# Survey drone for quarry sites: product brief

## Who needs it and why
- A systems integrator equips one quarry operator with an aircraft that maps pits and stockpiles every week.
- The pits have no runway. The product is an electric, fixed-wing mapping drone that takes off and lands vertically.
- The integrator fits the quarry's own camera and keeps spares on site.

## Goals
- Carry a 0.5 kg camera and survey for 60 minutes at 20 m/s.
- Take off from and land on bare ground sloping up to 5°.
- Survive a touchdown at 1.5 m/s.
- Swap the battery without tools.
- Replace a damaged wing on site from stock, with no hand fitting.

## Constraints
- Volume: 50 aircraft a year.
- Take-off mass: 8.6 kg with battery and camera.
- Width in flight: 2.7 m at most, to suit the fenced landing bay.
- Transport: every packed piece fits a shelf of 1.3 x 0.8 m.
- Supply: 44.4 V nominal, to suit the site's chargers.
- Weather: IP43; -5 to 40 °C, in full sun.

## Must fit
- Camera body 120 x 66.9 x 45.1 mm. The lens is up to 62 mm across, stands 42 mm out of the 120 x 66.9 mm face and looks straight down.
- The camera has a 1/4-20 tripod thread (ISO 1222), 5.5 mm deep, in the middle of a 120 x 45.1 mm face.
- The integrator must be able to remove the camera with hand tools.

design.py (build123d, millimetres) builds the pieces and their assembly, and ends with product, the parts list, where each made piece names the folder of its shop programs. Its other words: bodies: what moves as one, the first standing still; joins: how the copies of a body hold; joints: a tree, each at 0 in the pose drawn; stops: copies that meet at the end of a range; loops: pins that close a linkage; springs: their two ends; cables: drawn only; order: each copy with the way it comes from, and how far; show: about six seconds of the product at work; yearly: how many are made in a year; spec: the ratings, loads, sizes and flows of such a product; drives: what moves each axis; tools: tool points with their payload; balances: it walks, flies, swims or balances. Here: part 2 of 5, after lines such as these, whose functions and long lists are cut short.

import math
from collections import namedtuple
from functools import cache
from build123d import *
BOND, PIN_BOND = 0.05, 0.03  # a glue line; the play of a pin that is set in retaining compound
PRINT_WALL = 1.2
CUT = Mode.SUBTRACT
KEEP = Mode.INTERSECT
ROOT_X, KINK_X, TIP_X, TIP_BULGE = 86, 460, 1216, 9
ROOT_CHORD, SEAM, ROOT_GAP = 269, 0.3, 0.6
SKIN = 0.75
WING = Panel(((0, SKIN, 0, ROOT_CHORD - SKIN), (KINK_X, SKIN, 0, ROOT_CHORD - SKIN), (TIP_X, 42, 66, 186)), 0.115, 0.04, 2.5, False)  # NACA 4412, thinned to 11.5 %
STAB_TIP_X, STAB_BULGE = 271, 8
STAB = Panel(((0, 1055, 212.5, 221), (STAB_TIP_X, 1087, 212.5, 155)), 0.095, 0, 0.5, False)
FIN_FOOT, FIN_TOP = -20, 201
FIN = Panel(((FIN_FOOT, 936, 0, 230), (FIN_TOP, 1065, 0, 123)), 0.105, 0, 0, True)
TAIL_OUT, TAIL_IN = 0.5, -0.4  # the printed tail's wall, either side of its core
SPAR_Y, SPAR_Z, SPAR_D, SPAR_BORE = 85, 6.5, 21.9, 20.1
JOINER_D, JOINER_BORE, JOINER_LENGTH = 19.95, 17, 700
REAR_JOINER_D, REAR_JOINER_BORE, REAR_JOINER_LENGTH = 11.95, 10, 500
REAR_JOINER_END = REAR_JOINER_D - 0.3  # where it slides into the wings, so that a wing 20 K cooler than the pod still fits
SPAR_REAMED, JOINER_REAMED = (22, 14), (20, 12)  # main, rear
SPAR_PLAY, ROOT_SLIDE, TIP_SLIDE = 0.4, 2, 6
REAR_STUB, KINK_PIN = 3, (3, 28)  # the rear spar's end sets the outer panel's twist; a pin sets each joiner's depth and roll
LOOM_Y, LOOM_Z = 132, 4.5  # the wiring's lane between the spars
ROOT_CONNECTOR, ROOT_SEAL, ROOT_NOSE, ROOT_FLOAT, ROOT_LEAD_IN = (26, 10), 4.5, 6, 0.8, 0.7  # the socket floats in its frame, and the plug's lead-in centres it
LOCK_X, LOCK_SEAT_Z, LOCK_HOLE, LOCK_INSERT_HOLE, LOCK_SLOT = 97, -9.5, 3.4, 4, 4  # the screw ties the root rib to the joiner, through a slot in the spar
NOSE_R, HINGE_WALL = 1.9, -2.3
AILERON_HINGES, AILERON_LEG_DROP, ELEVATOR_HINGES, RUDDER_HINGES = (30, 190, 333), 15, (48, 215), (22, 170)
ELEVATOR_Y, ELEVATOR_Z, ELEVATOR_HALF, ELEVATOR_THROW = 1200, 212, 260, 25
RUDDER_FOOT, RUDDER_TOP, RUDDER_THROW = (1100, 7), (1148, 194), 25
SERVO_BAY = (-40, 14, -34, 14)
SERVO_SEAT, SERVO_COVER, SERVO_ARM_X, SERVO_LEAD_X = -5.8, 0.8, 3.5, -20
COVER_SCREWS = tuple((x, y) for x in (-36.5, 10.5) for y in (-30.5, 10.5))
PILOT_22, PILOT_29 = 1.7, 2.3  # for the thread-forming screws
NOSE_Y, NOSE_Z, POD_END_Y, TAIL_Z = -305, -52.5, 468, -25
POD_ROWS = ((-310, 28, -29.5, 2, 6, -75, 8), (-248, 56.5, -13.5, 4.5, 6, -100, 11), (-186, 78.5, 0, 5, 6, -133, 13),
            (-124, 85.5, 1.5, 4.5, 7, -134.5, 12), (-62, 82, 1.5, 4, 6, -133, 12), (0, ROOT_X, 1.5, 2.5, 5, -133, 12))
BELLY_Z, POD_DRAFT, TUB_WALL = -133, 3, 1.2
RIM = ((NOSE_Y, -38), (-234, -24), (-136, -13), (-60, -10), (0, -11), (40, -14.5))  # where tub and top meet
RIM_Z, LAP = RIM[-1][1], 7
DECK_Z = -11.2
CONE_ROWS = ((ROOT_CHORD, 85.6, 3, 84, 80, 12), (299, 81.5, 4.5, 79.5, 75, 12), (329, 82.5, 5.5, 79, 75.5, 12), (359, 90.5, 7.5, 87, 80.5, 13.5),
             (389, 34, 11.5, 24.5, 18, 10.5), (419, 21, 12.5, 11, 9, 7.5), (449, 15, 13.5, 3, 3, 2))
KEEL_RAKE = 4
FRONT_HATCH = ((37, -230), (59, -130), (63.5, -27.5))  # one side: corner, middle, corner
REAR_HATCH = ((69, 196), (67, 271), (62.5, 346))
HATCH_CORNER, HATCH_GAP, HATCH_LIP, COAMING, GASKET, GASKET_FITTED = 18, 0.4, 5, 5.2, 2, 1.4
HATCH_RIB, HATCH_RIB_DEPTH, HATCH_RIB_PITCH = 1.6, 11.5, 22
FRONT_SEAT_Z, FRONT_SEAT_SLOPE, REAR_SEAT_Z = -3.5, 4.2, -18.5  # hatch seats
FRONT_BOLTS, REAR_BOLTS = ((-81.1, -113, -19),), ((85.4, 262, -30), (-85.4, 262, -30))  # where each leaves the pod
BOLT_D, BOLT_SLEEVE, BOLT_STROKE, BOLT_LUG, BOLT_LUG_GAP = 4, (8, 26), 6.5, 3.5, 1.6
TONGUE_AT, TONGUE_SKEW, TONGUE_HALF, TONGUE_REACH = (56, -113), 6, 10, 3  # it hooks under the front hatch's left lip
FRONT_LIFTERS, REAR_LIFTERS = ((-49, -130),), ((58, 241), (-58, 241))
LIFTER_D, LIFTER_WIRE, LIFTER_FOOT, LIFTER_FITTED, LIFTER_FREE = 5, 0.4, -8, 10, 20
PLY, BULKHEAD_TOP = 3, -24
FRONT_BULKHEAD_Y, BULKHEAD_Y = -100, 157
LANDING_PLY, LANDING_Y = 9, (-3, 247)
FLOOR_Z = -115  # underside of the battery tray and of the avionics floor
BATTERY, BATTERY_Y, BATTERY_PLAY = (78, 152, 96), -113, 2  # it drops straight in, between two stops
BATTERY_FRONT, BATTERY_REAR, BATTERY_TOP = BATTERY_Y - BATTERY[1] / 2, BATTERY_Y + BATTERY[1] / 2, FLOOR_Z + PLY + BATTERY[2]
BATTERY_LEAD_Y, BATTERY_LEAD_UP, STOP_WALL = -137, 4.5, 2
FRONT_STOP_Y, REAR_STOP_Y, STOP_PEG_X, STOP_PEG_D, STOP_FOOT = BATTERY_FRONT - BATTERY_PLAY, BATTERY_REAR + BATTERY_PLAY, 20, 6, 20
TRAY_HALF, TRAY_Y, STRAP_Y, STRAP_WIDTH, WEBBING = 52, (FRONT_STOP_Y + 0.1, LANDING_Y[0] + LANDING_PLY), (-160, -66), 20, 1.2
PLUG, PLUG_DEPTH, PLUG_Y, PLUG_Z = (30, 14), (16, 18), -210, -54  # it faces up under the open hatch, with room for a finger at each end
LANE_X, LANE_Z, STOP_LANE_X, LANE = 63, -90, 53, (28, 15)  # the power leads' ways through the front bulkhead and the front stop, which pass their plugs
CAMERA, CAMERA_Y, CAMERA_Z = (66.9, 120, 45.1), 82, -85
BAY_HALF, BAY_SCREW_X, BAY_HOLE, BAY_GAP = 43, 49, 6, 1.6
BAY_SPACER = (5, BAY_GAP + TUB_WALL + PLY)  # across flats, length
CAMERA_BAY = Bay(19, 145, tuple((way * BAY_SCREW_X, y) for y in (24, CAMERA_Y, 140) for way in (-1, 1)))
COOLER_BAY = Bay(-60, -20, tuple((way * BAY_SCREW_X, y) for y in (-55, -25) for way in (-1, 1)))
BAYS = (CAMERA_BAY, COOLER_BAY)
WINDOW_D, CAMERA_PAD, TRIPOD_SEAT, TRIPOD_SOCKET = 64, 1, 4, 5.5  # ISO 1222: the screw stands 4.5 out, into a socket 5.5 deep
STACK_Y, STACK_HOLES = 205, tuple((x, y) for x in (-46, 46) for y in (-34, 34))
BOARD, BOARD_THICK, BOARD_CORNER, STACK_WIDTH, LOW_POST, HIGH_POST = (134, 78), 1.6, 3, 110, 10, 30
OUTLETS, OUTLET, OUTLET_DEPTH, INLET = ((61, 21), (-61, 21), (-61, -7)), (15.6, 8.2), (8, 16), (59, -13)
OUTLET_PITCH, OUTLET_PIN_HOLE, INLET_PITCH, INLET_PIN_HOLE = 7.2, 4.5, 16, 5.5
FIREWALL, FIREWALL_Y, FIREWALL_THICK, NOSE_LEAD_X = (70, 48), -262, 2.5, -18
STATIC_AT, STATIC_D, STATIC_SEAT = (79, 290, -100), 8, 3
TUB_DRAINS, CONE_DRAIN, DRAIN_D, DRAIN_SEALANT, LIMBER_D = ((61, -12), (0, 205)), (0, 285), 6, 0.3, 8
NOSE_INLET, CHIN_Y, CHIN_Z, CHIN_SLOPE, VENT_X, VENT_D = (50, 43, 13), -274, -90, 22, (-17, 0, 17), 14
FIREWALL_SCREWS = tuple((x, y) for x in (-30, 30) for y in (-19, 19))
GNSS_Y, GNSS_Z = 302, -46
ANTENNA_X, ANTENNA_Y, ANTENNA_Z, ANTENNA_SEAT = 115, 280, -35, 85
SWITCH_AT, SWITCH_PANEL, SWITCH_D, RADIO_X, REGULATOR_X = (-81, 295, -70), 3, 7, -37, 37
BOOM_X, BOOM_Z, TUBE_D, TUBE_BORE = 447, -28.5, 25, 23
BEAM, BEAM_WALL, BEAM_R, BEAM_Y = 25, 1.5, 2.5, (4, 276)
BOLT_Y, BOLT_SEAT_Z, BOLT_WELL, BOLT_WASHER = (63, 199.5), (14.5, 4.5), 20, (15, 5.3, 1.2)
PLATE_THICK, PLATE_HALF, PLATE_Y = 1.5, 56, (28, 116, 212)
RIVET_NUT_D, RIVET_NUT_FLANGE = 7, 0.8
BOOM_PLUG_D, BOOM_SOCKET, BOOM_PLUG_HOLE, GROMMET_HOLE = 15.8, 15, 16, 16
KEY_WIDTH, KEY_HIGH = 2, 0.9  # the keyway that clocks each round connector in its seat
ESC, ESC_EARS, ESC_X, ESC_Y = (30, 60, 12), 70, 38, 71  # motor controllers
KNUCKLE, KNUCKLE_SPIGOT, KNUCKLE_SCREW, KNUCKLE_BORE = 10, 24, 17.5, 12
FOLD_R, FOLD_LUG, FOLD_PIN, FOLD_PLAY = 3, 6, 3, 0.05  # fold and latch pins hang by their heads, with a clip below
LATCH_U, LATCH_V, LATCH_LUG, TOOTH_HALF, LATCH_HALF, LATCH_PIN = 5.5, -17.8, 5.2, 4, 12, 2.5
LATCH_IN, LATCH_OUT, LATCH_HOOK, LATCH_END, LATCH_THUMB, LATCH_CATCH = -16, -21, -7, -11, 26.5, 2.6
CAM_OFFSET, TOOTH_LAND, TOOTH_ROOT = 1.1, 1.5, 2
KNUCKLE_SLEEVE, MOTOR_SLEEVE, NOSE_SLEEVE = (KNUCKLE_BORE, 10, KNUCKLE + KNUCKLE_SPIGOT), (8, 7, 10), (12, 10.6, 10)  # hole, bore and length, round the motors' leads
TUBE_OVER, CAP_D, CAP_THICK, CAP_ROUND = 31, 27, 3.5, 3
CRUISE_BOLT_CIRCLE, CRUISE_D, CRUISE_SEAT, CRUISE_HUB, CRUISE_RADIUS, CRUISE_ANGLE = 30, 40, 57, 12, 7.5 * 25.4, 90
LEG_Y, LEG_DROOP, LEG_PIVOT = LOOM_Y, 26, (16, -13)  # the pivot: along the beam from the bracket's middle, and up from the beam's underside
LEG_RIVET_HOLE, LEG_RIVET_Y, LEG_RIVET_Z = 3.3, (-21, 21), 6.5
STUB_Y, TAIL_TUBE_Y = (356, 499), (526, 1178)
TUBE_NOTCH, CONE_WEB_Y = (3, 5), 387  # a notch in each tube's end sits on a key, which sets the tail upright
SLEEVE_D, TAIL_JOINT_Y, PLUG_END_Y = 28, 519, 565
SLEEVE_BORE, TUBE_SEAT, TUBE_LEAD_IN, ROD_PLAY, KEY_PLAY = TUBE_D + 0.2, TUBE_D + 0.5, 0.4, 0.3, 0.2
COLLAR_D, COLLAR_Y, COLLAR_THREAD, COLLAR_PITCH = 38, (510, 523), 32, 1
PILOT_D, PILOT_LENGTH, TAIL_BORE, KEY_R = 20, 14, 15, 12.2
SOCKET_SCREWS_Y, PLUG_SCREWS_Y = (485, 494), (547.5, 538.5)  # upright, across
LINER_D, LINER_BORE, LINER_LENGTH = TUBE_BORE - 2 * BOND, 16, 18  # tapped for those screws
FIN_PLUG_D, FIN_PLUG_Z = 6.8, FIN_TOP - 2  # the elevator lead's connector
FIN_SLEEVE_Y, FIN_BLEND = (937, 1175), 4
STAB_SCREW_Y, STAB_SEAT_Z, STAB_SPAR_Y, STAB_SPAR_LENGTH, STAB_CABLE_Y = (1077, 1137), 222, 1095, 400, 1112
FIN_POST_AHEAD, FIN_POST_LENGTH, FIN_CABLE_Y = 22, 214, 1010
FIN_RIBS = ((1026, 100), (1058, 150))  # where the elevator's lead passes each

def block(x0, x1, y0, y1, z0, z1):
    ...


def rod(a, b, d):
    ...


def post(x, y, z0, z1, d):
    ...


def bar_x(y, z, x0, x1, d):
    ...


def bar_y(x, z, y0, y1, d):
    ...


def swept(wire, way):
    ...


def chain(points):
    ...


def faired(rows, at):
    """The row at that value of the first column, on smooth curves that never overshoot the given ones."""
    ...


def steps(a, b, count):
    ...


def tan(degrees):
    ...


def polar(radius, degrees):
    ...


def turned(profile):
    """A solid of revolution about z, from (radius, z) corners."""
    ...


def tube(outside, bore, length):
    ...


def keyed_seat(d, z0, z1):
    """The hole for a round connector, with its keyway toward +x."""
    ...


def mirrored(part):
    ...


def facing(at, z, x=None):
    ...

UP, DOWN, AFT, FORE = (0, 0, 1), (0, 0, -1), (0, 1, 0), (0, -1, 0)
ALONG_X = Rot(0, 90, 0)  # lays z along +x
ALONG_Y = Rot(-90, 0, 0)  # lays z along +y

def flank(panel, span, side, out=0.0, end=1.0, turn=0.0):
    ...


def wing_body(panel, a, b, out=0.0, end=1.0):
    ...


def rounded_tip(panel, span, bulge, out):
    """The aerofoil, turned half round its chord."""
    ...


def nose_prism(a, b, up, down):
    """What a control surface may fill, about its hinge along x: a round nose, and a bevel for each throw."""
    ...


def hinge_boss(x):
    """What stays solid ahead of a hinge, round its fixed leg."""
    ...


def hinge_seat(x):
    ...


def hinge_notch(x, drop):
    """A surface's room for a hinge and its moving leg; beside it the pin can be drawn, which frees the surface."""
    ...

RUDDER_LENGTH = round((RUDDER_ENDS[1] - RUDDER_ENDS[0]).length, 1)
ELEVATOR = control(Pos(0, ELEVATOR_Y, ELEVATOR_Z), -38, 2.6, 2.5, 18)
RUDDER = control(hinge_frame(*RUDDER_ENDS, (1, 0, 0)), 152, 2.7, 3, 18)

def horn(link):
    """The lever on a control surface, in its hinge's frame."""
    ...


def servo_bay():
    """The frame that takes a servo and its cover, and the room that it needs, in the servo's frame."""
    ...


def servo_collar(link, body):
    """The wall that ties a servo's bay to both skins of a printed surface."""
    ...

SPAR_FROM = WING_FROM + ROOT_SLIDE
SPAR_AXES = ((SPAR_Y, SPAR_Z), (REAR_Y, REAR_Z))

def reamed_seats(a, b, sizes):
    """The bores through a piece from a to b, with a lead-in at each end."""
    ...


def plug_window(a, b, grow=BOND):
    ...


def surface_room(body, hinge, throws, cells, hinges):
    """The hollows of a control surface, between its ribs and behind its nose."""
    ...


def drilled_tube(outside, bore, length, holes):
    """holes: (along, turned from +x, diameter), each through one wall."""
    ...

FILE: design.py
@cache
def make_inner_spar():
    with BuildPart() as spar:
        add(drilled_tube(SPAR_D, SPAR_BORE, KINK_X - SPAR_FROM, [(BOOM_X - SPAR_FROM, turn, KINK_PIN[0] + 2 * BOND) for turn in (0, 180)]))
        with BuildSketch(Plane.YZ):
            with Locations((0, LOCK_X - SPAR_FROM)):
                SlotOverall(LOCK_HOLE + 2 * ROOT_SLIDE, LOCK_SLOT, rotation=90)
        extrude(amount=SPAR_D, mode=CUT)
    return spar.part


def make_rear_joiner():
    """Full size in the pod, and thinner in the wings."""
    bore, end, middle, length = REAR_JOINER_BORE / 2, REAR_JOINER_END / 2, REAR_JOINER_D / 2, REAR_JOINER_LENGTH
    a, b = length / 2 - ROOT_X, length / 2 + ROOT_X
    return turned([(bore, 0), (end, 0), (end, a), (middle, a), (middle, b), (end, b), (end, length), (bore, length)])


def make_main_joiner():
    """Its holes are drilled in one line: a pin through the middle one centres it in the pod, and turns the lock screws' holes down."""
    middle = JOINER_LENGTH / 2
    return drilled_tube(JOINER_D, JOINER_BORE, JOINER_LENGTH, [*((middle + way * LOCK_X, 0, LOCK_HOLE) for way in (1, -1)), *((middle, turn, KINK_PIN[0] + 2 * BOND) for turn in (0, 180))])


# ---------------------------------------------------------------- pod

def corner(a, tip, b):
    """A round corner from a to b, whose tangents meet at tip."""
    return [a, a + (tip - a) * 0.55, b + (tip - b) * 0.55, b]


def whole(half):
    """A section's curves, from the control points of its left half, top to bottom."""
    return half + [[Vector(-p.X, p.Y, p.Z) for p in curve[::-1]] for curve in half[::-1]]


def outline_of(section):
    return Wire([Edge.make_bezier(*curve) for curve in section])


def faired_body(sections):
    """The solid whose every line is a Bezier curve through these control sections."""
    sides = [Face.make_bezier_surface([list(row) for row in strip]) for strip in zip(*sections)]
    return Solid(Shell([*sides, Face(outline_of(sections[0])), Face(outline_of(sections[-1]))])).fix()


def leaning(rows):
    """Each control row, with how much thicker than its wall the pod is there, measured along each size."""
    for k, row in enumerate(rows):
        a, b = rows[max(k - 1, 0)], rows[min(k + 1, len(rows) - 1)]
        yield row, [math.hypot(1, (q - p) / (b[0] - a[0])) for p, q in zip(a, b)]


def pod_section(row, lean, wall):
    """A control section of the pod, inside a wall of that thickness."""
    y, half, high, crown, edge, belly, bilge = row
    half, high, belly = half - wall * lean[1], high - wall * lean[2], belly + wall * lean[5]
    edge, bilge = edge - wall, bilge - wall
    at = lambda x, z: Vector(x, y, z)
    shoulder, foot = high - crown - edge, belly + bilge
    low = lambda z: half - (shoulder - z) * tan(POD_DRAFT)
    deck = half - edge
    rise = crown * deck / (deck + 2 * edge)
    return whole([[at(0, high), at(deck / 2, high), at(deck, high - rise)],
                  corner(at(deck, high - rise), at(half, high - crown), at(half, shoulder)),
                  [at(half, shoulder), at(low(foot), foot)],
                  corner(at(low(foot), foot), at(low(belly), belly), at(low(belly) - bilge, belly)),
                  [at(low(belly) - bilge, belly), at(0, belly)]])


def pod_outline(y, wall=0.0):
    """The pod across y; behind the nose it runs parallel."""
    sections = [pod_section(row, lean, wall) for row, lean in leaning(POD_ROWS)]
    t, last = 1 - min(y, 0) / POD_ROWS[0][0], len(sections) - 1
    shares = [math.comb(last, k) * t ** k * (1 - t) ** (last - k) for k in range(last + 1)]
    mixed = lambda points: sum((p * share for p, share in zip(points, shares)), Vector(0, max(y, 0), 0))
    return outline_of([[mixed(points) for points in zip(*strip)] for strip in zip(*sections)])


@cache
def hull(wall=0.0):
    """The nose, and the parallel body behind it."""
    nose = faired_body([pod_section(row, lean, wall) for row, lean in leaning(POD_ROWS)])
    return nose.fuse(swept(pod_outline(0, wall), (0, ROOT_CHORD + 5, 0)))


def rim_z(y):
    return faired(RIM, min(y, RIM[-1][0]))[1]


@cache
def over_rim(lift=0.0, half=150, top=60):
    """All that lies above the tub's rim, raised by lift."""
    start, end = NOSE_Y - 20, ROOT_CHORD + 20
    curve = [Vector(-half, y, rim_z(y) + lift) for y in steps(start, RIM[-1][0], 16)]
    rest = [curve[-1], Vector(-half, end, RIM_Z + lift), Vector(-half, end, top), Vector(-half, start, top), curve[0]]
    return swept(Wire([Edge.make_spline(curve), *chain(rest)]), (2 * half, 0, 0))


def slab_y(a, b):
    return block(-200, 200, a, b, -200, 100)


def bay_outline(bay, wider=0, longer=0, radius=5):
    with BuildSketch() as outline:
        with Locations((0, (bay.front + bay.back) / 2)):
            RectangleRounded(2 * (BAY_HALF + wider), bay.back - bay.front + 2 * longer, radius)
    return outline.sketch


def bolt_place(at):
    """A hatch bolt's frame: z points out of the pod, and x aft."""
    return facing(at, (math.copysign(1, at[0]), 0, 0), (0, 1, 0))


BOLT_PLACES = [bolt_place(at) for at in (*FRONT_BOLTS, *REAR_BOLTS)]
VENTS = [Pos(x, CHIN_Y, CHIN_Z) * Rot(-CHIN_SLOPE, 0, 0) for x in VENT_X]  # z points into the nose
BOLT_HOLE = BOLT_SLEEVE[0] + 0.5


def vent_holes():
    return [at * post(0, 0, -4, 6, VENT_D) for at in VENTS]


@cache
def make_tub():  # formed sheet, lapped to the printed top and tail cone
    with BuildPart() as tub:
        add(hull())
        add(slab_y(NOSE_Y, ROOT_CHORD - SEAM), mode=KEEP)
        add(over_rim(), mode=CUT)
        add(hull(TUB_WALL), mode=CUT)
        with BuildSketch(Plane.XY.offset(BELLY_Z - 1)):  # the drains, and the openings for the camera and the cruise motor's controller
            for bay in BAYS:
                add(bay_outline(bay))
                with Locations(*bay.screws):
                    Circle(BAY_HOLE / 2)
            with Locations(*TUB_DRAINS):
                Circle(DRAIN_D / 2)
        extrude(amount=5, mode=CUT)
        add([*vent_holes(), *(at * post(0, 0, -5, 2, BOLT_HOLE) for at in BOLT_PLACES)], mode=CUT)
    return tub.part


@cache
def hatch_outline(side, grow=0.0):
    (x0, y0), (x1, y1), (x2, y2) = side
    with BuildSketch() as outline:
        with BuildLine():
            for way in (1, -1):
                ThreePointArc((way * x0, y0), (way * x1, y1), (way * x2, y2))
            Line((-x0, y0), (x0, y0))
            Line((-x2, y2), (x2, y2))
        make_face()
        fillet(outline.vertices(), HATCH_CORNER)
        if grow:
            offset(amount=grow)
    return outline.sketch.face().outer_wire()


def hatch_prism(side, grow):
    return swept(Pos(0, 0, -60) * hatch_outline(side, grow), (0, 0, 120))


FRONT_SEAT = Pos(0, 0, FRONT_SEAT_Z) * Rot(FRONT_SEAT_SLOPE, 0, 0)
REAR_SEAT = Pos(0, 0, REAR_SEAT_Z)
TONGUE = FRONT_SEAT * Pos(*TONGUE_AT) * Rot(0, 0, -TONGUE_SKEW)  # at the lip's edge, x under the lip


def over_seat(seat, lift):
    return seat * block(-150, 150, -400, 400, lift, 80)


@cache
def hatch_well(side, seat, lifters):
    """The wall and lip round a hatch, with a cup for each spring, and the room that they leave open."""
    cups = [seat * post(x + math.copysign(out, x), y, foot, top, LIFTER_D + 3) for x, y in lifters for out, foot, top in ((0, LIFTER_FOOT - PRINT_WALL, -0.1), (3.5, -4, -0.2))]
    with BuildPart() as wall:
        add(hatch_prism(side, PRINT_WALL))
        add(over_seat(seat, -PRINT_WALL), mode=KEEP)
        add(cups)
        add((hatch_prism(side, PRINT_WALL) & over_seat(seat, -COAMING)).cut(hatch_prism(side, -1.5), block(-30, 30, -400, 400, -100, 100)))  # stiffens the long sides
    with BuildPart() as room:
        add(hatch_prism(side, 0) & over_seat(seat, 0))
        add(hatch_prism(side, -HATCH_LIP))
        add(cups, mode=CUT)
    return wall.part, [room.part, *(seat * post(x, y, LIFTER_FOOT, 1, LIFTER_D + 0.3) for x, y in lifters)]


def bolt_boss(at):
    return bolt_place(at) * post(0, 0, -BOLT_SLEEVE[1], -2.8, BOLT_SLEEVE[0] + 3)


def bolt_seat(at):
    return bolt_place(at) * post(0, 0, -BOLT_SLEEVE[1] - 1, 1, BOLT_SLEEVE[0] + 0.2)


def hatch(outer, inner, side, seat, bolts, lifters, floor, hooks=()):
    """A cross rib runs between its two holds, and the long ribs reach out from that; floor: how low they may hang."""
    under_skin, lug_face = Pos(0, 0, -0.5) * outer, BOLT_SLEEVE[1] + BOLT_LUG_GAP
    with BuildPart() as hollow:
        add(hatch_prism(side, -HATCH_GAP - 1.6))
        add(inner, mode=KEEP)
    with BuildPart() as ribs:
        with BuildSketch(Plane.XY.offset(-60)):
            with GridLocations(HATCH_RIB_PITCH, 0, 4, 1):
                Rectangle(HATCH_RIB, 800)
            with Locations((0, bolts[0][1])):
                Rectangle(200, 2 * HATCH_RIB)
            add(Face(hatch_outline(side, -HATCH_LIP - 2)), mode=KEEP)
        extrude(amount=120)
        add(under_skin, mode=KEEP)
        add([Pos(0, 0, -HATCH_RIB_DEPTH) * outer, block(-100, 100, -400, 400, -100, floor)], mode=CUT)
    with BuildPart() as fittings:  # lugs for the bolts and pads for the springs
        for x, y, z in bolts:
            add(block(*sorted(math.copysign(abs(x) - lug_face - out, x) for out in (0, BOLT_LUG)), y - 5, y + 5, z - BOLT_D, 40))
        add([*(seat * post(x, y, LIFTER_FOOT + LIFTER_FITTED, 50, LIFTER_D + 3) for x, y in lifters), *hooks])
        add(Pos(0, 0, -0.7) * outer, mode=KEEP)
    with BuildPart() as lid:
        add(hatch_prism(side, -HATCH_GAP) & over_seat(seat, GASKET_FITTED))
        add(outer, mode=KEEP)
        add(hollow.part, mode=CUT)
        add([ribs.part, fittings.part])
        add([bolt_place(at) * post(0, 0, -lug_face - BOLT_LUG - 4, 1 - lug_face, BOLT_D + 0.2) for at in bolts], mode=CUT)
    return lid.part


@cache
def make_hatch_spring():  # 2.3 N under a shut hatch, which it lifts by 9
    return tube(LIFTER_D, LIFTER_D - 2 * LIFTER_WIRE, LIFTER_FITTED)


def gasket(side):  # soft EPDM sealing foam, 3 kPa as fitted: 7 N on a hatch
    with BuildPart() as ring:
        with BuildSketch():
            add(Face(hatch_outline(side, -0.6)))
            add(Face(hatch_outline(side, -4.6)), mode=CUT)
        extrude(amount=GASKET)
    return ring.part


def make_front_gasket():
    return gasket(FRONT_HATCH)


def make_rear_gasket():
    return gasket(REAR_HATCH)


LIP_OUT, LIP_IN = TUB_WALL + 0.1, TUB_WALL + 1.7
MOUNT_END_Y = FIREWALL_Y + 8

@cache
def make_front_deck():
    wall, room = hatch_well(FRONT_HATCH, FRONT_SEAT, FRONT_LIFTERS)
    with BuildPart() as lip:  # laps inside the tub
        add((hull(LIP_OUT) & slab_y(MOUNT_END_Y + 1, -1) & over_rim(-LAP)).cut(over_rim(1)))
        add((hull(0.6) & slab_y(MOUNT_END_Y + 1, -1) & over_rim(0.4)).cut(over_rim(2)))
        add(hull(LIP_IN), mode=CUT)
    with BuildPart() as deck:
        add(hull() & slab_y(NOSE_Y, -BOND))
        add(over_rim(BOND), mode=KEEP)
        add(hull(PRINT_WALL), mode=CUT)
        add([lip.part, wall & hull(0.6)])
        add(room, mode=CUT)
        add([bolt_boss(at) for at in FRONT_BOLTS])
        add([bolt_seat(at) for at in FRONT_BOLTS], mode=CUT)
    return deck.part


def make_front_hatch():
    under_lip = -PRINT_WALL - 0.25
    tongue = [TONGUE * block(-3.6, reach, -TONGUE_HALF, TONGUE_HALF, under_lip - 2, top) for reach, top in ((-0.6, 20), (TONGUE_REACH, under_lip))]
    return hatch(hull(), hull(PRINT_WALL), FRONT_HATCH, FRONT_SEAT, FRONT_BOLTS, FRONT_LIFTERS, BATTERY_TOP + 2.8, tongue)


def spine(half, down, aft):
    """The wing's upper surface across the pod, lowered by down, and what lies under it; it runs on flat, aft of the wing."""
    top = flank(WING, -half, 1, SKIN - down)
    start, end = top @ 0, top @ 1
    rest = [end, Vector(-half, aft, end.Z), Vector(-half, aft, -70), Vector(-half, start.Y, -70), start]
    return swept(Wire([top, *chain(rest)]), (2 * half, 0, 0))


CENTRE_SIDE, CONE_LAP, CONE_WALL = 3.4, 10, 1
CENTRE_PIN_TOP = SPAR_Z + JOINER_REAMED[0] / 2 + 2


@cache
def make_centre_section():
    wall, room = hatch_well(REAR_HATCH, REAR_SEAT, REAR_LIFTERS)
    inside = ROOT_X - CENTRE_SIDE
    with BuildPart() as lips:
        add(hull(LIP_OUT) & slab_y(2, ROOT_CHORD - CONE_LAP - 2))
        add(over_rim(-LAP), mode=KEEP)
        add([over_rim(3), block(-inside + 1.2, inside - 1.2, -10, 300, -50, 50)], mode=CUT)
    with BuildPart() as centre:
        add(spine(ROOT_X, 0, 300) & slab_y(-1, ROOT_CHORD))
        add(over_rim(BOND), mode=KEEP)
        add(spine(inside, PRINT_WALL, 300), mode=CUT)
        add(lips.part)
        add(wall & spine(inside, 0.6, 300) & slab_y(0, ROOT_CHORD))
        add(room, mode=CUT)
        for (y, z), d in zip(SPAR_AXES, JOINER_REAMED):  # joiner sleeves and their webs
            add([bar_x(y, z, -inside - 1, inside + 1, d + 3), block(-inside - 1, inside + 1, y - 0.6, y + 0.6, z, 30) & spine(ROOT_X, 0.6, 300)])
        add(post(0, SPAR_Y, CENTRE_PIN_TOP - KINK_PIN[1], 30, KINK_PIN[0] + 4) & spine(ROOT_X, 0.6, 300))
        add(reamed_seats(-ROOT_X, ROOT_X, JOINER_REAMED), mode=CUT)
        add(post(0, SPAR_Y, -20, CENTRE_PIN_TOP, KINK_PIN[0] + 2 * BOND), mode=CUT)
        add([plug_window(a, a + 6, ROOT_FLOAT) for a in (-ROOT_X - 1, ROOT_X - 5)], mode=CUT)
    return centre.part


def make_rear_hatch():
    return hatch(spine(ROOT_X, 0, 400), spine(ROOT_X, PRINT_WALL, 400), REAR_HATCH, REAR_SEAT, REAR_BOLTS, REAR_LIFTERS, -30)


def cone_section(row, lean, wall):
    y, half, waist, low = row[0], *(row[k] - wall * lean[k] for k in (1, 3, 4))
    edge, bilge, high, belly = row[2] - wall, row[5] - wall, DECK_Z - wall, BELLY_Z + wall
    rake = tan(KEEL_RAKE) * (y - ROOT_CHORD) / (CONE_ROWS[-1][0] - ROOT_CHORD)
    at = lambda x, z: Vector(x, y + rake * (z - BELLY_Z), z)
    shoulder, hip, foot = high - edge, DECK_Z - row[2] - 30, belly + bilge
    return whole([[at(0, high), at(half - edge, high)],
                  corner(at(half - edge, high), at(half, high), at(half, shoulder)),
                  [at(half, shoulder), at(half - 0.3, shoulder - 12), at(waist + 0.5, hip + 16), at(waist, hip)],
                  [at(waist, hip), at(low, foot)],
                  corner(at(low, foot), at(low - 0.4, belly), at(low - bilge - 0.2, belly)),
                  [at(low - bilge - 0.2, belly), at(0, belly)]])


SWITCH = facing(SWITCH_AT, (-1, 0, 0))
STATIC_PORTS = [facing((way * STATIC_AT[0], *STATIC_AT[1:]), (way, 0, 0)) for way in (1, -1)]


def tube_key(a, b):
    """It stands in the underside of a tail tube's seat."""
    half = (TUBE_NOTCH[0] - KEY_PLAY) / 2
    return block(-half, half, a, b, TAIL_Z - TUBE_SEAT / 2 - 0.4, TAIL_Z - TUBE_BORE / 2 - 0.1)


def tube_seat(mouth, end):
    """A tail tube's bore in a print, with a lead-in at its mouth."""
    r, inward = TUBE_SEAT / 2, math.copysign(TUBE_LEAD_IN, end - mouth)
    return Pos(0, 0, TAIL_Z) * ALONG_Y * turned([(0, mouth - 20 * inward), (r + TUBE_LEAD_IN, mouth - 20 * inward), (r + TUBE_LEAD_IN, mouth), (r, mouth + inward), (r, end), (0, end)])


@cache
def make_tail_cone():
    wall, room = hatch_well(REAR_HATCH, REAR_SEAT, REAR_LIFTERS)
    end = CONE_ROWS[-1][0]
    outer, inner = (faired_body([cone_section(row, lean, thick) for row, lean in leaning(CONE_ROWS)]) for thick in (0, CONE_WALL))
    with BuildPart() as inside:
        add(inner & slab_y(ROOT_CHORD + 1.5, end - 2))
        add(swept(pod_outline(ROOT_CHORD - 20, LIP_IN), (0, 24, 0)) & block(-100, 100, 0, 400, -150, DECK_Z - 2))
        add(wall & slab_y(ROOT_CHORD, 400), mode=CUT)
        # the tail tube's boss, with a frame at its front end, a web behind that and a keel between them
        add(block(-100, 100, STUB_Y[0], STUB_Y[0] + 2, -150, 0).cut(bar_y(0, -92, 300, 400, 56), *(bar_y(x, -44, 300, 400, 26) for x in (-40, 40))), mode=CUT)
        add([bar_y(0, TAIL_Z, STUB_Y[0] - 3, end + 5, SLEEVE_D - 0.6), bar_y(0, TAIL_Z, STUB_Y[0] - 3, CONE_WEB_Y + 8, SLEEVE_D + 1.5)], mode=CUT)
        add([block(-70, 70, CONE_WEB_Y, CONE_WEB_Y + PRINT_WALL, -55, 0), block(-0.6, 0.6, STUB_Y[0] + 1, CONE_WEB_Y + 1, -55, TAIL_Z)], mode=CUT)
    with BuildPart() as cone:
        add(outer)
        add(Pos(0, 0, TAIL_Z) * ALONG_Y * turned([(0, end - 8), (SLEEVE_D / 2 - 0.35, end - 8), (SLEEVE_D / 2, POD_END_Y), (0, POD_END_Y)]))
        add(swept(pod_outline(ROOT_CHORD - CONE_LAP, LIP_OUT), (0, CONE_LAP + 1, 0)) & block(-100, 100, 0, 400, -150, RIM_Z - SEAM))  # laps inside the tub
        add(inside.part, mode=CUT)
        add(room, mode=CUT)
        add(block(-90, 90, GNSS_Y - 14, GNSS_Y + 14, GNSS_Z - PRINT_WALL, GNSS_Z) & faired_body([cone_section(row, lean, CONE_WALL / 2) for row, lean in leaning(CONE_ROWS)]))  # the receiver's shelf
        add([tube_seat(POD_END_Y, STUB_Y[0]), bar_y(0, TAIL_Z, STUB_Y[0] - 5, POD_END_Y, TUBE_BORE - 3)], mode=CUT)
        add([tube_key(STUB_Y[0] - 1, STUB_Y[0] + TUBE_NOTCH[1] - BOND), *(bolt_boss(at) for at in REAR_BOLTS)])
        add([bolt_seat(at) for at in REAR_BOLTS], mode=CUT)
        add([bar_x(ANTENNA_Y, ANTENNA_Z, a, a + 5, 12) for a in (-ANTENNA_SEAT, ANTENNA_SEAT - 5)])
        add([bar_x(ANTENNA_Y, ANTENNA_Z, a, a + 12, 6.5) for a in (-ANTENNA_SEAT - 1, ANTENNA_SEAT - 11)], mode=CUT)
        add(SWITCH * post(0, 0, -SWITCH_PANEL, 0, 2 * SWITCH_D))  # the arming switch's seat
        add(SWITCH * post(0, 0, -SWITCH_PANEL - 1, 1, SWITCH_D + 0.2), mode=CUT)
        add([at * post(0, 0, -STATIC_SEAT, 0, STATIC_D + 5) for at in STATIC_PORTS])  # static ports and drain
        add([*(at * post(0, 0, -STATIC_SEAT - 1, 1, STATIC_D + 0.2) for at in STATIC_PORTS), post(*CONE_DRAIN, BELLY_Z - 1, BELLY_Z + 3, DRAIN_D)], mode=CUT)
    return cone.part


NOSE = facing((0, FIREWALL_Y, NOSE_Z), (0, -1, 0), (1, 0, 0))  # the cruise motor's foot: z forward, y up


def make_motor_mount():
    """The black liner of the nose: it ducts air through the motor and out of the chin, and carries the firewall, which shuts the pod."""
    with BuildPart() as room:
        add(hull(LIP_IN) & slab_y(NOSE_Y + 2, MOUNT_END_Y + 1))
        add(slab_y(FIREWALL_Y - PRINT_WALL, FIREWALL_Y), mode=CUT)
        add([NOSE * post(x, y, 0, 14, 7) for x, y in FIREWALL_SCREWS], mode=CUT)
        add([NOSE * block(*sorted((x, 2 * x)), y - 1, y + 1, 0, 14) for x, y in FIREWALL_SCREWS], mode=CUT)
    with BuildPart() as mount:
        add(hull(LIP_OUT) & slab_y(NOSE_Y, MOUNT_END_Y))
        add(room.part, mode=CUT)
        add([NOSE * post(0, 0, -1, 10, CRUISE_D + 3), *(NOSE * post(x, y, -1, 8, PILOT_29) for x, y in FIREWALL_SCREWS)], mode=CUT)
        with BuildSketch(Plane(NOSE * Pos(0, 0, 20))):
            RectangleRounded(*NOSE_INLET)
        extrude(amount=30, mode=CUT)
        add([*vent_holes(), NOSE * post(NOSE_LEAD_X, 0, -1, 3, NOSE_SLEEVE[0])], mode=CUT)
    return mount.part


def make_firewall():
    with BuildPart() as plate:
        with BuildSketch():
            RectangleRounded(*FIREWALL, 5)
            with PolarLocations(CRUISE_BOLT_CIRCLE / 2, 4, 45):
                Circle(4.5 / 2, mode=CUT)
            with Locations(*FIREWALL_SCREWS):
                Circle(3.4 / 2, mode=CUT)
            with Locations((NOSE_LEAD_X, 0)):
                Circle(NOSE_SLEEVE[0] / 2, mode=CUT)
        extrude(amount=FIREWALL_THICK)
    return plate.part


def bulkhead_place(y, thick=PLY):
    return facing((0, y + thick, 0), (0, -1, 0), (1, 0, 0))


def bulkhead_outline(y):
    """The tub's inside at that place, below the lap."""
    inside = Face(Plane(bulkhead_place(y - PLY)).to_local_coords(pod_outline(y, LIP_OUT)))
    return inside & block(-100, 100, -200, BULKHEAD_TOP, -1, 1)


def ring_outline(y):
    with BuildSketch() as ring:
        add(bulkhead_outline(y))
        with Locations((0, (FLOOR_Z + BULKHEAD_TOP - 8) / 2)):
            RectangleRounded(138, BULKHEAD_TOP - 8 - FLOOR_Z, 10, mode=CUT)
    return ring.sketch


def make_bulkhead():
    with BuildPart() as frame:
        with BuildSketch() as outline:
            add(ring_outline(BULKHEAD_Y))
            with Locations((0, outline.sketch.bounding_box().min.Y)):
                Circle(LIMBER_D / 2, mode=CUT)
        extrude(amount=PLY)
    return frame.part


@cache
def make_landing_frame():
    with BuildPart() as frame:
        extrude(ring_outline(LANDING_Y[0]), LANDING_PLY, UP)
    return frame.part


def make_front_bulkhead():
    with BuildPart() as frame:
        with BuildSketch() as outline:
            add(bulkhead_outline(FRONT_BULKHEAD_Y))
            with Locations((0, outline.sketch.bounding_box().min.Y)):
                Circle(LIMBER_D / 2, mode=CUT)
            with Locations((0, FLOOR_Z + 60)):
                Rectangle(2 * TRAY_HALF + 0.4, 120, mode=CUT)
            with Locations((-LANE_X, LANE_Z), (LANE_X, LANE_Z)):
                SlotOverall(*LANE, rotation=90, mode=CUT)
        extrude(amount=PLY)
    return frame.part


def make_battery_tray():
    with BuildPart() as tray:
        with BuildSketch():
            with Locations((0, sum(TRAY_Y) / 2)):
                RectangleRounded(2 * TRAY_HALF, TRAY_Y[1] - TRAY_Y[0], 6)
            with Locations(*((way * (BATTERY[0] / 2 + 1.5), y) for way in (1, -1) for y in STRAP_Y)):
                SlotOverall(STRAP_WIDTH + 5, 4, rotation=90, mode=CUT)
            with Locations(*((0, y) for y in STRAP_Y)):
                RectangleRounded(56, 40, 8, mode=CUT)
            with Locations(*((way * STOP_PEG_X, REAR_STOP_Y + STOP_FOOT / 2) for way in (1, -1))):
                Circle(STOP_PEG_D / 2 + 0.1, mode=CUT)
        extrude(amount=PLY)
    return tray.part


def side_profile(corners, x0, x1):
    """A prism along x, from (y, z) corners."""
    return swept(Wire.make_polygon([(x0, y, z) for y, z in corners]), (x1 - x0, 0, 0))


def make_front_battery_stop():
    """A bulkhead that stops the battery in a hard landing; it carries the tray's front end, and the battery's socket on a shelf."""
    face, back, top, shelf_top, nose = FRONT_STOP_Y, FRONT_STOP_Y - STOP_WALL, PLUG_Z + 4, PLUG_Z - 4, PLUG_Y - PLUG[1] / 2 - 3
    half = PLUG[0] / 2 + 4
    with BuildPart() as stop:
        add(side_profile([(face, -140), (face, top - 5), (face - 1.2, top), (back - 8, top), (back - 8, -140)], -90, 90))
        add(block(-TRAY_HALF + 6, TRAY_HALF - 6, face - 1, face + 6, -140, FLOOR_Z))
        add(hull(LIP_OUT), mode=KEEP)
        add(hull(LIP_IN) & slab_y(back - 10, back), mode=CUT)  # leaves a flange to bond
        add(block(-half, half, nose, back + 1, shelf_top - 6, shelf_top))
        add([side_profile([(back + 1, shelf_top - 1), (nose, shelf_top - 1), (nose, shelf_top - 6), (back + 1, shelf_top - 36)], x, x + 1.6) for x in (0.5 - half, half - 2.1)])
        add(Pos(0, PLUG_Y, PLUG_Z - PLUG_DEPTH[0]) * case(PLUG[0] + 0.2, PLUG[1] + 0.2, PLUG_DEPTH[0], min(PLUG) / 5), mode=CUT)
        with BuildSketch(Plane.XZ.offset(-face - 1)):
            with Locations((-STOP_LANE_X, LANE_Z), (STOP_LANE_X, LANE_Z)):
                SlotOverall(*LANE, rotation=90)
        extrude(amount=STOP_WALL + 1.5, mode=CUT)
        add(block(-LIMBER_D / 2, LIMBER_D / 2, back - 9, face + 7, -140, FLOOR_Z + 2), mode=CUT)
    return stop.part


def make_rear_battery_stop():
    face, foot, half, high = REAR_STOP_Y, FLOOR_Z + PLY, STOP_PEG_X + 8, 24
    with BuildPart() as stop:
        add(side_profile([(face, foot), (face, foot + high - 5), (face + 1.2, foot + high), (face + STOP_WALL, foot + high), (face + STOP_WALL, foot + STOP_WALL),
                          (face + STOP_FOOT, foot + STOP_WALL), (face + STOP_FOOT, foot)], -half, half))
        for x in (-STOP_PEG_X, STOP_PEG_X):
            add([side_profile([(face + 1.5, foot + 1), (face + 1.5, foot + high - 2), (face + STOP_FOOT - 1, foot + 1)], x - 1, x + 1), post(x, face + STOP_FOOT / 2, FLOOR_Z, foot + 1, STOP_PEG_D)])
    return stop.part


def stack_plate(length, window):
    with BuildSketch() as plate:
        RectangleRounded(STACK_WIDTH, length, 5)
        with Locations(*STACK_HOLES):
            Circle(3.4 / 2, mode=CUT)
        if window:
            RectangleRounded(*window, 8, mode=CUT)
    return plate.sketch


def make_avionics_floor():
    with BuildPart() as floor:
        extrude(stack_plate(2 * (STACK_Y - BULKHEAD_Y), (70, 60)), PLY)
    return floor.part


def make_avionics_deck():
    with BuildPart() as deck:
        with BuildSketch():
            add(stack_plate(BOARD[1], None))
            with Locations(INLET):
                RectangleRounded(PLUG[1] + 3, PLUG[0] + 3, 4, mode=CUT)  # passes the battery's plug
        extrude(amount=PLY)
    return deck.part


def make_power_board():
    with BuildPart() as board:
        with BuildSketch():
            RectangleRounded(*BOARD, BOARD_CORNER)
            with Locations(*STACK_HOLES):
                Circle(3.2 / 2, mode=CUT)
            with Locations(*OUTLETS), GridLocations(0, OUTLET_PITCH, 1, 2):
                Circle(OUTLET_PIN_HOLE / 2, mode=CUT)
            with Locations(INLET), GridLocations(0, INLET_PITCH, 1, 2):
                Circle(INLET_PIN_HOLE / 2, mode=CUT)
        extrude(amount=BOARD_THICK)
    return board.part


def bay_ring(bay, longer, thick, hexagons):
    with BuildPart() as ring:
        with BuildSketch():
            add(bay_outline(bay, 12, longer, 8))
            add(bay_outline(bay), mode=CUT)
            with Locations(*bay.screws):
                if hexagons:
                    RegularPolygon(BAY_SPACER[0] / 2 + BOND, 6, major_radius=False, mode=CUT)
                else:
                    Circle(BAY_HOLE / 2, mode=CUT)
        extrude(amount=thick)
    return ring.part


def make_bay_frame(bay):
    """Holds the threaded spacers that its cover is screwed against: their flats can't turn in it, their flanges can't pull through, and their length sets the gasket's squeeze."""
    return bay_ring(bay, 9, PLY, True)


def make_bay_gasket(bay):
    return bay_ring(bay, 7, GASKET, False)


def cover_outline(bay, *holes):
    with BuildSketch() as outline:
        add(bay_outline(bay, 12, 7, 8))
        with Locations(*bay.screws, *holes):
            Circle(3.4 / 2, mode=CUT)
    return outline.sketch


COVER_Z, COOLER_Y = BELLY_Z - BAY_GAP, (COOLER_BAY.front + COOLER_BAY.back) / 2
CAMERA_MID_Z, BRACKET_X, HATCH_RIM = CAMERA_Z + CAMERA[2] / 2, -CAMERA[0] / 2 - CAMERA_PAD, 6
CHEEK_Y, CHEEK_THICK, TRIPOD_HOLE = 36, 2, 7  # the camera's body rests on a cheek each side of its lens, which keeps the lens off the window in a landing


def make_cooling_panel():
    """Carries the cruise motor's controller, and gives its heat to the slipstream."""
    with BuildPart() as panel:
        extrude(cover_outline(COOLER_BAY, (-ESC_EARS / 2, COOLER_Y), (ESC_EARS / 2, COOLER_Y)), PLATE_THICK)
    return panel.part


def make_camera_hatch():
    """Closes the belly, and carries the window and the camera, which come out with it."""
    back, rim_top = BRACKET_X - 2.5, COVER_Z + HATCH_RIM
    with BuildPart() as cover:
        extrude(Pos(0, 0, COVER_Z - PLATE_THICK) * cover_outline(CAMERA_BAY), PLATE_THICK)
        with BuildSketch(Plane.XY.offset(COVER_Z)):
            add(bay_outline(CAMERA_BAY, -0.6, -0.6, 4.5))
            add(bay_outline(CAMERA_BAY, -2.4, -2.4, 2.7), mode=CUT)
        extrude(amount=HATCH_RIM)
        with BuildSketch(*(Plane.XZ.offset(-CAMERA_Y - y) for y in (-CHEEK_Y, CHEEK_Y))):
            Polygon((back, COVER_Z), (BAY_HALF - 2, COVER_Z), (BAY_HALF - 2, rim_top), (CAMERA[0] / 2, CAMERA_Z), (back, CAMERA_Z), align=None)
        extrude(amount=CHEEK_THICK / 2, both=True)
        add([block(back, BRACKET_X, CAMERA_Y - half, CAMERA_Y + half, COVER_Z, top) for half, top in ((CHEEK_Y, CAMERA_Z), (22, CAMERA_MID_Z + 14))])
        add([block(BRACKET_X - 7, BRACKET_X - 1, CAMERA_Y + y - 1, CAMERA_Y + y + 1, COVER_Z, CAMERA_MID_Z + 14) for y in (-20, 20)])
        add(post(0, CAMERA_Y, COVER_Z - 1, COVER_Z + 2.5, WINDOW_D + 3))
        add([post(0, CAMERA_Y, COVER_Z, COVER_Z + 3, WINDOW_D + 0.3), post(0, CAMERA_Y, COVER_Z - 3, COVER_Z + 1, WINDOW_D - 10)], mode=CUT)
        add(bar_x(CAMERA_Y, CAMERA_MID_Z, BRACKET_X - TRIPOD_SEAT, BRACKET_X - 1, 16))
        add(bar_x(CAMERA_Y, CAMERA_MID_Z, BRACKET_X - TRIPOD_SEAT - 1, BRACKET_X + 1, TRIPOD_HOLE), mode=CUT)  # 1/4-20 tripod screw
    return cover.part


def make_camera_pad():
    with BuildPart() as pad:
        with BuildSketch():
            RectangleRounded(26, 42, 3)
            Circle(4, mode=CUT)
        extrude(amount=CAMERA_PAD)
    return pad.part


# ---------------------------------------------------------------- tail

FIN_POST = RUDDER.hinge * Pos(0.5, -FIN_POST_AHEAD, 0) * ALONG_X  # z runs down the post
FIN_PLUG = Pos(0, STAB_CABLE_Y, FIN_PLUG_Z) * Rot(0, 0, 90)


def make_fin():
    hinge, length = RUDDER.hinge, RUDDER_LENGTH
    bay, bay_room = servo_bay()
    rudder_room = hinge * block(-60, length + 60, HINGE_WALL, 150, -30, 30) & block(-30, 30, 900, 1300, RUDDER_FOOT[1] - 2.5, RUDDER_TOP[1] + 2)
    with BuildPart() as room:
        add(wing_body(FIN, TAIL_Z + SLEEVE_D / 2 + 0.5, FIN_TOP - 3, TAIL_IN, 0.9))
        add(hinge * block(-60, length + 60, HINGE_WALL - PRINT_WALL, 150, -30, 30), mode=CUT)
        add([*(block(-30, 30, 900, 1300, z, z + 1) for _, z in FIN_RIBS), *(hinge * hinge_boss(x) for x in RUDDER_HINGES)], mode=CUT)
        add([*(post(0, y, FIN_TOP - 14.5, FIN_TOP, 8.5) for y in STAB_SCREW_Y), post(0, STAB_CABLE_Y + 0.5, FIN_PLUG_Z - 8, FIN_TOP, 10.4), FIN_POST * post(0, 0, FIN_POST_LENGTH - 12, FIN_POST_LENGTH + 8, 9)], mode=CUT)
    with BuildPart() as fin:
        add(wing_body(FIN, FIN_FOOT, FIN_TOP, TAIL_OUT))
        add(bar_y(0, TAIL_Z, *FIN_SLEEVE_Y, SLEEVE_D))
        on_sleeve = lambda p: abs(math.hypot(p.X, p.Z - TAIL_Z) - SLEEVE_D / 2) < 0.02 and FIN_SLEEVE_Y[0] + 1 < p.Y < FIN_SLEEVE_Y[1] - 1
        fillet([edge for edge in fin.edges() if on_sleeve(edge @ 0) and on_sleeve(edge @ 1)], FIN_BLEND)
        add([rudder_room, room.part], mode=CUT)
        add([RUDDER.servo * bay, servo_collar(RUDDER, wing_body(FIN, FIN_FOOT, FIN_TOP, 0, 0.9))])
        add([RUDDER.servo * part for part in bay_room], mode=CUT)
        add(tube_seat(FIN_SLEEVE_Y[0], FIN_SLEEVE_Y[1] + 1), mode=CUT)
        add(tube_key(FIN_SLEEVE_Y[1] - TUBE_NOTCH[1] + BOND, FIN_SLEEVE_Y[1]))
        add([*(hinge * hinge_seat(x) for x in RUDDER_HINGES), FIN_POST * post(0, 0, -15, FIN_POST_LENGTH, 6 + ROD_PLAY)], mode=CUT)
        add([post(0, y, FIN_TOP - 13, FIN_TOP + 1, 5) for y in STAB_SCREW_Y], mode=CUT)
        add([rod((0, FIN_CABLE_Y, TAIL_Z), (0, FIN_CABLE_Y, 0), 9), *(post(0, y, z - 1, z + 2, 8) for y, z in FIN_RIBS), FIN_PLUG * keyed_seat(FIN_PLUG_D + 0.2, -9, 3)], mode=CUT)
    return fin.part


def make_rudder():
    hinge, length = RUDDER.hinge, RUDDER_LENGTH
    rib = RUDDER.horn_eye.X
    with BuildPart() as rudder:
        add(wing_body(FIN, RUDDER_FOOT[1], RUDDER_TOP[1], TAIL_OUT))
        add(hinge * nose_prism(-40, length + 40, RUDDER_THROW, RUDDER_THROW), mode=KEEP)
        add(surface_room(wing_body(FIN, RUDDER_FOOT[1] - 1, RUDDER_TOP[1] + 1, TAIL_IN, 0.92), hinge, (RUDDER_THROW,) * 2, ((-40, rib - 2), (rib + 2, length + 40)), RUDDER_HINGES), mode=CUT)
        add(hinge * horn(RUDDER))
        add([hinge * part for x in RUDDER_HINGES for part in hinge_notch(x, 0)], mode=CUT)
    return rudder.part


STAB_SPAR_Z, STAB_ROOT = 212.2, 7

@cache
def stabiliser_half():  # stabiliser and elevator are bonded from halves that fit the printer
    hinge = ELEVATOR.hinge
    with BuildPart() as room:
        add(wing_body(STAB, STAB_ROOT, STAB_TIP_X - 6, TAIL_IN, 0.9))
        add(hinge * block(-1, 300, HINGE_WALL - PRINT_WALL, 150, -30, 30), mode=CUT)
        add([*(block(x, x + 1, 1000, 1300, 190, 240) for x in (90, 145, 195)), *(hinge * hinge_boss(x) for x in ELEVATOR_HINGES)], mode=CUT)
    with BuildPart() as half:
        add([wing_body(STAB, 0, STAB_TIP_X, TAIL_OUT), rounded_tip(STAB, STAB_TIP_X, STAB_BULGE, TAIL_OUT)])
        add([hinge * block(-1, ELEVATOR_HALF + 1, HINGE_WALL, 150, -30, 30), room.part], mode=CUT)
        add(block(0, 5, STAB_SCREW_Y[0] - 4, STAB_SCREW_Y[1] + 8, FIN_TOP, FIN_TOP + 8))
        add([post(0, y, STAB_SEAT_Z - 4, STAB_SEAT_Z, 10) & block(0, 10, 0, 1300, 0, 300) for y in STAB_SCREW_Y])
        for y in STAB_SCREW_Y:
            add([post(0, y, STAB_SEAT_Z, 240, 10.4), post(0, y, FIN_TOP - 1, 240, 4.5)], mode=CUT)
        add([bar_x(STAB_SPAR_Y, STAB_SPAR_Z, -1, STAB_SPAR_LENGTH / 2 + 1, 8 + ROD_PLAY), *(hinge * hinge_seat(x) for x in ELEVATOR_HINGES)], mode=CUT)
        add([bar_x(STAB_CABLE_Y, STAB_SPAR_Z, -1, 200, 8), FIN_PLUG * keyed_seat(FIN_PLUG_D + 0.2, 1, STAB_SPAR_Z - FIN_PLUG_Z), bar_x(1170, STAB_SPAR_Z - 0.5, -1, 200, 7)], mode=CUT)
    return half.part


def make_left_stabiliser():
    return stabiliser_half()


def make_right_stabiliser():
    bay, bay_room = servo_bay()
    with BuildPart() as half:
        add(mirrored(stabiliser_half()))
        add([ELEVATOR.servo * bay, servo_collar(ELEVATOR, mirrored(wing_body(STAB, 0, STAB_TIP_X, 0, 0.9)))])
        add([ELEVATOR.servo * part for part in bay_room], mode=CUT)
    return half.part


ELEVATOR_JOINER_Y, ELEVATOR_JOINER_LENGTH = 22, 70


@cache
def make_left_elevator():
    hinge, rib = ELEVATOR.hinge, -ELEVATOR.horn_eye.X
    with BuildPart() as half:
        add(wing_body(STAB, 0, ELEVATOR_HALF, TAIL_OUT))
        add(hinge * nose_prism(-1, 300, ELEVATOR_THROW, ELEVATOR_THROW), mode=KEEP)
        add(surface_room(wing_body(STAB, 1, ELEVATOR_HALF + 1, TAIL_IN, 0.93), hinge, (ELEVATOR_THROW,) * 2, ((2, rib - 3), (rib + 2, 300)), ELEVATOR_HINGES), mode=CUT)
        add([hinge * part for x in ELEVATOR_HINGES for part in hinge_notch(x, 0)], mode=CUT)
        add([hinge * bar_x(ELEVATOR_JOINER_Y, -0.5, -1, ELEVATOR_JOINER_LENGTH / 2 + 1, 4 + ROD_PLAY), hinge * bar_x(34, -1, -1, 45, 5)], mode=CUT)
    return half.part


def make_right_elevator():
    with BuildPart() as half:
        add(mirrored(make_left_elevator()))
        add(ELEVATOR.hinge * horn(ELEVATOR))
    return half.part


TAIL_JOINT = Pos(0, TAIL_JOINT_Y, TAIL_Z) * ALONG_Y  # z runs aft from the joint's face, y down
SOCKET_FROM, SOCKET_STOP = POD_END_Y + 0.2 - TAIL_JOINT_Y, STUB_Y[1] - TAIL_JOINT_Y
THREAD_FROM, FLANGE_D, FLANGE = -10, 30.5, 2
PILOT_FIT, COLLAR_LIP = PILOT_D - 0.05, SLEEVE_D + 0.3
KEY_HOLE, KEY_SEAT, COLLAR_RELIEF = (2.1, 5), (2 + PIN_BOND, 5.5), (COLLAR_THREAD + 0.4, 2.5)  # diameter, depth
PLUG_STOP, PLUG_TO = TAIL_TUBE_Y[0] - TAIL_JOINT_Y, PLUG_END_Y - TAIL_JOINT_Y
COLLAR_FROM, COLLAR_TO = (y - TAIL_JOINT_Y for y in COLLAR_Y)
COLLAR_LOCK = facing((0, COLLAR_D / 2, COLLAR_FROM + 4.5), (0, 1, 0))  # a set screw on its underside
LINER_SCREWS = tuple(y - sum(SOCKET_SCREWS_Y) / 2 + LINER_LENGTH / 2 for y in SOCKET_SCREWS_Y)


def cross_holes(places, d, start=TAIL_JOINT_Y):
    """(along, turn, diameter) of the four screw holes at one end of the tail joint."""
    return [(y - start, turn + half, d) for y, turn in zip(places, (90, 0)) for half in (0, 180)]


def make_tail_socket():
    bore, sleeve, thread, pilot, way = SLEEVE_BORE / 2, SLEEVE_D / 2, COLLAR_THREAD / 2, PILOT_D / 2, TAIL_BORE / 2
    with BuildPart() as socket:
        add(turned([(bore + 0.3, SOCKET_FROM), (sleeve, SOCKET_FROM), (sleeve, THREAD_FROM), (thread - 0.7, THREAD_FROM), (thread, THREAD_FROM + 0.7), (thread, -0.7), (thread - 0.7, 0),
                    (pilot + 0.4, 0), (pilot, -0.4), (pilot, -PILOT_LENGTH - 0.5), (way, -PILOT_LENGTH - 0.5), (way, SOCKET_STOP), (bore, SOCKET_STOP), (bore, SOCKET_FROM + 0.3)]))
        add([rod((0, 0, z), (*polar(SLEEVE_D, turn), z), d) for z, turn, d in cross_holes(SOCKET_SCREWS_Y, 3.4)], mode=CUT)
        add([post(0, KEY_R, -KEY_HOLE[1], 1, KEY_HOLE[0]), keyed_seat(TAIL_BORE, SOCKET_STOP - 1, 0)], mode=CUT)
    return socket.part


def make_tail_plug():
    bore, sleeve, flange, pilot, way = SLEEVE_BORE / 2, SLEEVE_D / 2, FLANGE_D / 2, PILOT_FIT / 2, TAIL_BORE / 2
    with BuildPart() as plug:
        add(turned([(way, -PILOT_LENGTH), (pilot - 0.7, -PILOT_LENGTH), (pilot, 0.7 - PILOT_LENGTH), (pilot, 0), (flange, 0), (flange, FLANGE), (sleeve, FLANGE), (sleeve, PLUG_TO - 0.3),
                    (sleeve - 0.3, PLUG_TO), (bore + 0.3, PLUG_TO), (bore, PLUG_TO - 0.3), (bore, PLUG_STOP), (way, PLUG_STOP)]))
        add([rod((0, 0, z), (*polar(SLEEVE_D, turn), z), d) for z, turn, d in cross_holes(PLUG_SCREWS_Y, 3.4)], mode=CUT)
        add([post(0, KEY_R, -1, KEY_SEAT[1], KEY_SEAT[0]), keyed_seat(TAIL_BORE, -PILOT_LENGTH - 1, PLUG_STOP + 1)], mode=CUT)
    return plug.part


def make_tail_collar():
    rim, thread, lip, relief, run_out = COLLAR_D / 2, COLLAR_THREAD / 2, COLLAR_LIP / 2, COLLAR_RELIEF[0] / 2, FLANGE - COLLAR_RELIEF[1]
    with BuildPart() as collar:
        add(turned([(thread, COLLAR_FROM), (rim - 0.8, COLLAR_FROM), (rim, COLLAR_FROM + 0.8), (rim, COLLAR_TO - 0.8), (rim - 0.8, COLLAR_TO), (lip, COLLAR_TO), (lip, FLANGE),
                    (relief, FLANGE), (relief, run_out), (thread, run_out)]))
        add(COLLAR_LOCK * post(0, 0, -5, 1, 3), mode=CUT)
    return collar.part


@cache
def make_tube_liner():
    return drilled_tube(LINER_D, LINER_BORE, LINER_LENGTH, cross_holes(LINER_SCREWS, 3, 0))


def notched_tube(span, holes, notch_from, notch_to):
    with BuildPart() as body:
        add(drilled_tube(TUBE_D, TUBE_BORE, span[1] - span[0], holes))
        add(block(-TUBE_NOTCH[0] / 2, TUBE_NOTCH[0] / 2, 0, TUBE_D, notch_from - span[0], notch_to - span[0]), mode=CUT)
    return body.part


def make_tail_stub():
    return notched_tube(STUB_Y, cross_holes(SOCKET_SCREWS_Y, 3.4, STUB_Y[0]), STUB_Y[0] - 1, STUB_Y[0] + TUBE_NOTCH[1])


def make_tail_tube():
    holes = [*cross_holes(PLUG_SCREWS_Y, 3.4, TAIL_TUBE_Y[0]), (FIN_CABLE_Y - TAIL_TUBE_Y[0], 270, 9)]
    return notched_tube(TAIL_TUBE_Y, holes, FIN_SLEEVE_Y[1] - TUBE_NOTCH[1], TAIL_TUBE_Y[1] + 1)


CAP_SPIGOT, CAP_SPIGOT_D, CAP_HOLLOW = 7, TUBE_BORE - 0.1, 19


@cache
def make_tube_cap():
    rim, spigot = CAP_D / 2, CAP_SPIGOT_D / 2
    with BuildPart() as cap:
        add(turned([(0, CAP_THICK), (rim, CAP_THICK), (rim, 0), (spigot, 0), (spigot, 0.6 - CAP_SPIGOT), (spigot - 0.6, -CAP_SPIGOT), (CAP_HOLLOW / 2, -CAP_SPIGOT), (CAP_HOLLOW / 2, 1), (0, 1)]))
        fillet(cap.faces().sort_by(Axis.Z)[-1].edges(), CAP_ROUND)
    return cap.part


@cache
def make_servo_cover():
    x0, x1, y0, y1 = SERVO_BAY
    with BuildPart() as cover:
        with BuildSketch():
            with Locations(((x0 + x1) / 2, (y0 + y1) / 2)):
                RectangleRounded(x1 - x0 - 0.8, y1 - y0 - 0.8, 2)
            with Locations(*COVER_SCREWS):
                Circle(2.5 / 2, mode=CUT)
            with Locations((SERVO_ARM_X, 0)):
                SlotOverall(22, 4, rotation=90, mode=CUT)
        extrude(amount=SERVO_COVER / 2, both=True)
    return cover.part


# ---------------------------------------------------------------- booms

JOINT_Y = (BEAM_Y[0] - KNUCKLE, BEAM_Y[1] + KNUCKLE)
BEAM_SCREW_Y = (JOINT_Y[0] + KNUCKLE_SCREW, JOINT_Y[1] - KNUCKLE_SCREW)


@cache
def make_beam():
    """The boom's fixed middle, along y."""
    with BuildPart() as beam:
        with BuildSketch(Plane.XZ.offset(-BEAM_Y[0])):
            RectangleRounded(BEAM, BEAM, BEAM_R)
            RectangleRounded(BEAM - 2 * BEAM_WALL, BEAM - 2 * BEAM_WALL, BEAM_R - BEAM_WALL, mode=CUT)
        extrude(amount=BEAM_Y[0] - BEAM_Y[1])
        add([*(post(0, y, 0, BEAM, RIVET_NUT_D) for y in BOLT_Y), post(0, LOOM_Y, 0, BEAM, BOOM_PLUG_HOLE)], mode=CUT)
        add([*(bar_x(y, 0, -BEAM, BEAM, 3.4) for y in BEAM_SCREW_Y), *(post(0, y, -BEAM, BEAM, 3.4) for y in BEAM_SCREW_Y)], mode=CUT)
        add(bar_x(LOOM_Y, 0, -BEAM, BEAM, GROMMET_HOLE), mode=CUT)
        add([bar_x(LEG_Y + y, LEG_RIVET_Z - BEAM / 2, -BEAM, BEAM, LEG_RIVET_HOLE) for y in LEG_RIVET_Y], mode=CUT)
    return beam.part


ESC_SCREWS = tuple((x, ESC_Y + y) for x in (-ESC_X, ESC_X) for y in (-ESC_EARS / 2, ESC_EARS / 2))


@cache
def make_boom_plate():
    """Lies between beam and wing; it carries two motor controllers and sheds their heat."""
    front, middle, back = PLATE_Y
    side = [(PLATE_HALF - 11, front), (PLATE_HALF, front + 13), (PLATE_HALF, middle), (BEAM / 2 - 1, middle), (BEAM / 2 - 1, back)]
    with BuildPart() as plate:
        with BuildSketch() as outline:
            Polygon(*side, *((-x, y) for x, y in side[::-1]), align=None)
            fillet(outline.vertices(), 4)
            for points, d in (([(0, y) for y in BOLT_Y], RIVET_NUT_D + 0.1), ([(0, LOOM_Y)], BOOM_PLUG_HOLE), (ESC_SCREWS, 3.4)):
                with Locations(*points):
                    Circle(d / 2, mode=CUT)
            with Locations((0, LOOM_Y)):
                Rectangle(KEY_WIDTH, BOOM_PLUG_HOLE / 2 + KEY_HIGH, align=(Align.CENTER, Align.MIN), mode=CUT)
            with Locations((0, 96), (0, 166)):
                SlotOverall(36, 14, rotation=90, mode=CUT)
        extrude(amount=PLATE_THICK)
    return plate.part


# The folding joints' pieces lie with x out along the arm from the joint's face, and y outboard.
HALF_BEAM = BEAM / 2
FOLD_V, FOLD_ROOM = HALF_BEAM - FOLD_R, FOLD_R + FOLD_PLAY
BEAM_SPIGOT = BEAM - 2 * BEAM_WALL - 0.2
CAM_V, CAM_R, TOOTH_TOP = LATCH_V + CAM_OFFSET, LATCH_U - LATCH_HOOK, LATCH_IN - LATCH_CATCH
TOOTH_RAMP = ((LATCH_HOOK + TOOTH_LAND, TOOTH_TOP), (0, -HALF_BEAM - 0.4))  # it lifts the latch
KNUCKLE_SCREWS = tuple(facing((-KNUCKLE_SCREW, *polar(HALF_BEAM, turn)), (0, *polar(1, turn))) for turn in (0, 90, 180, 270))
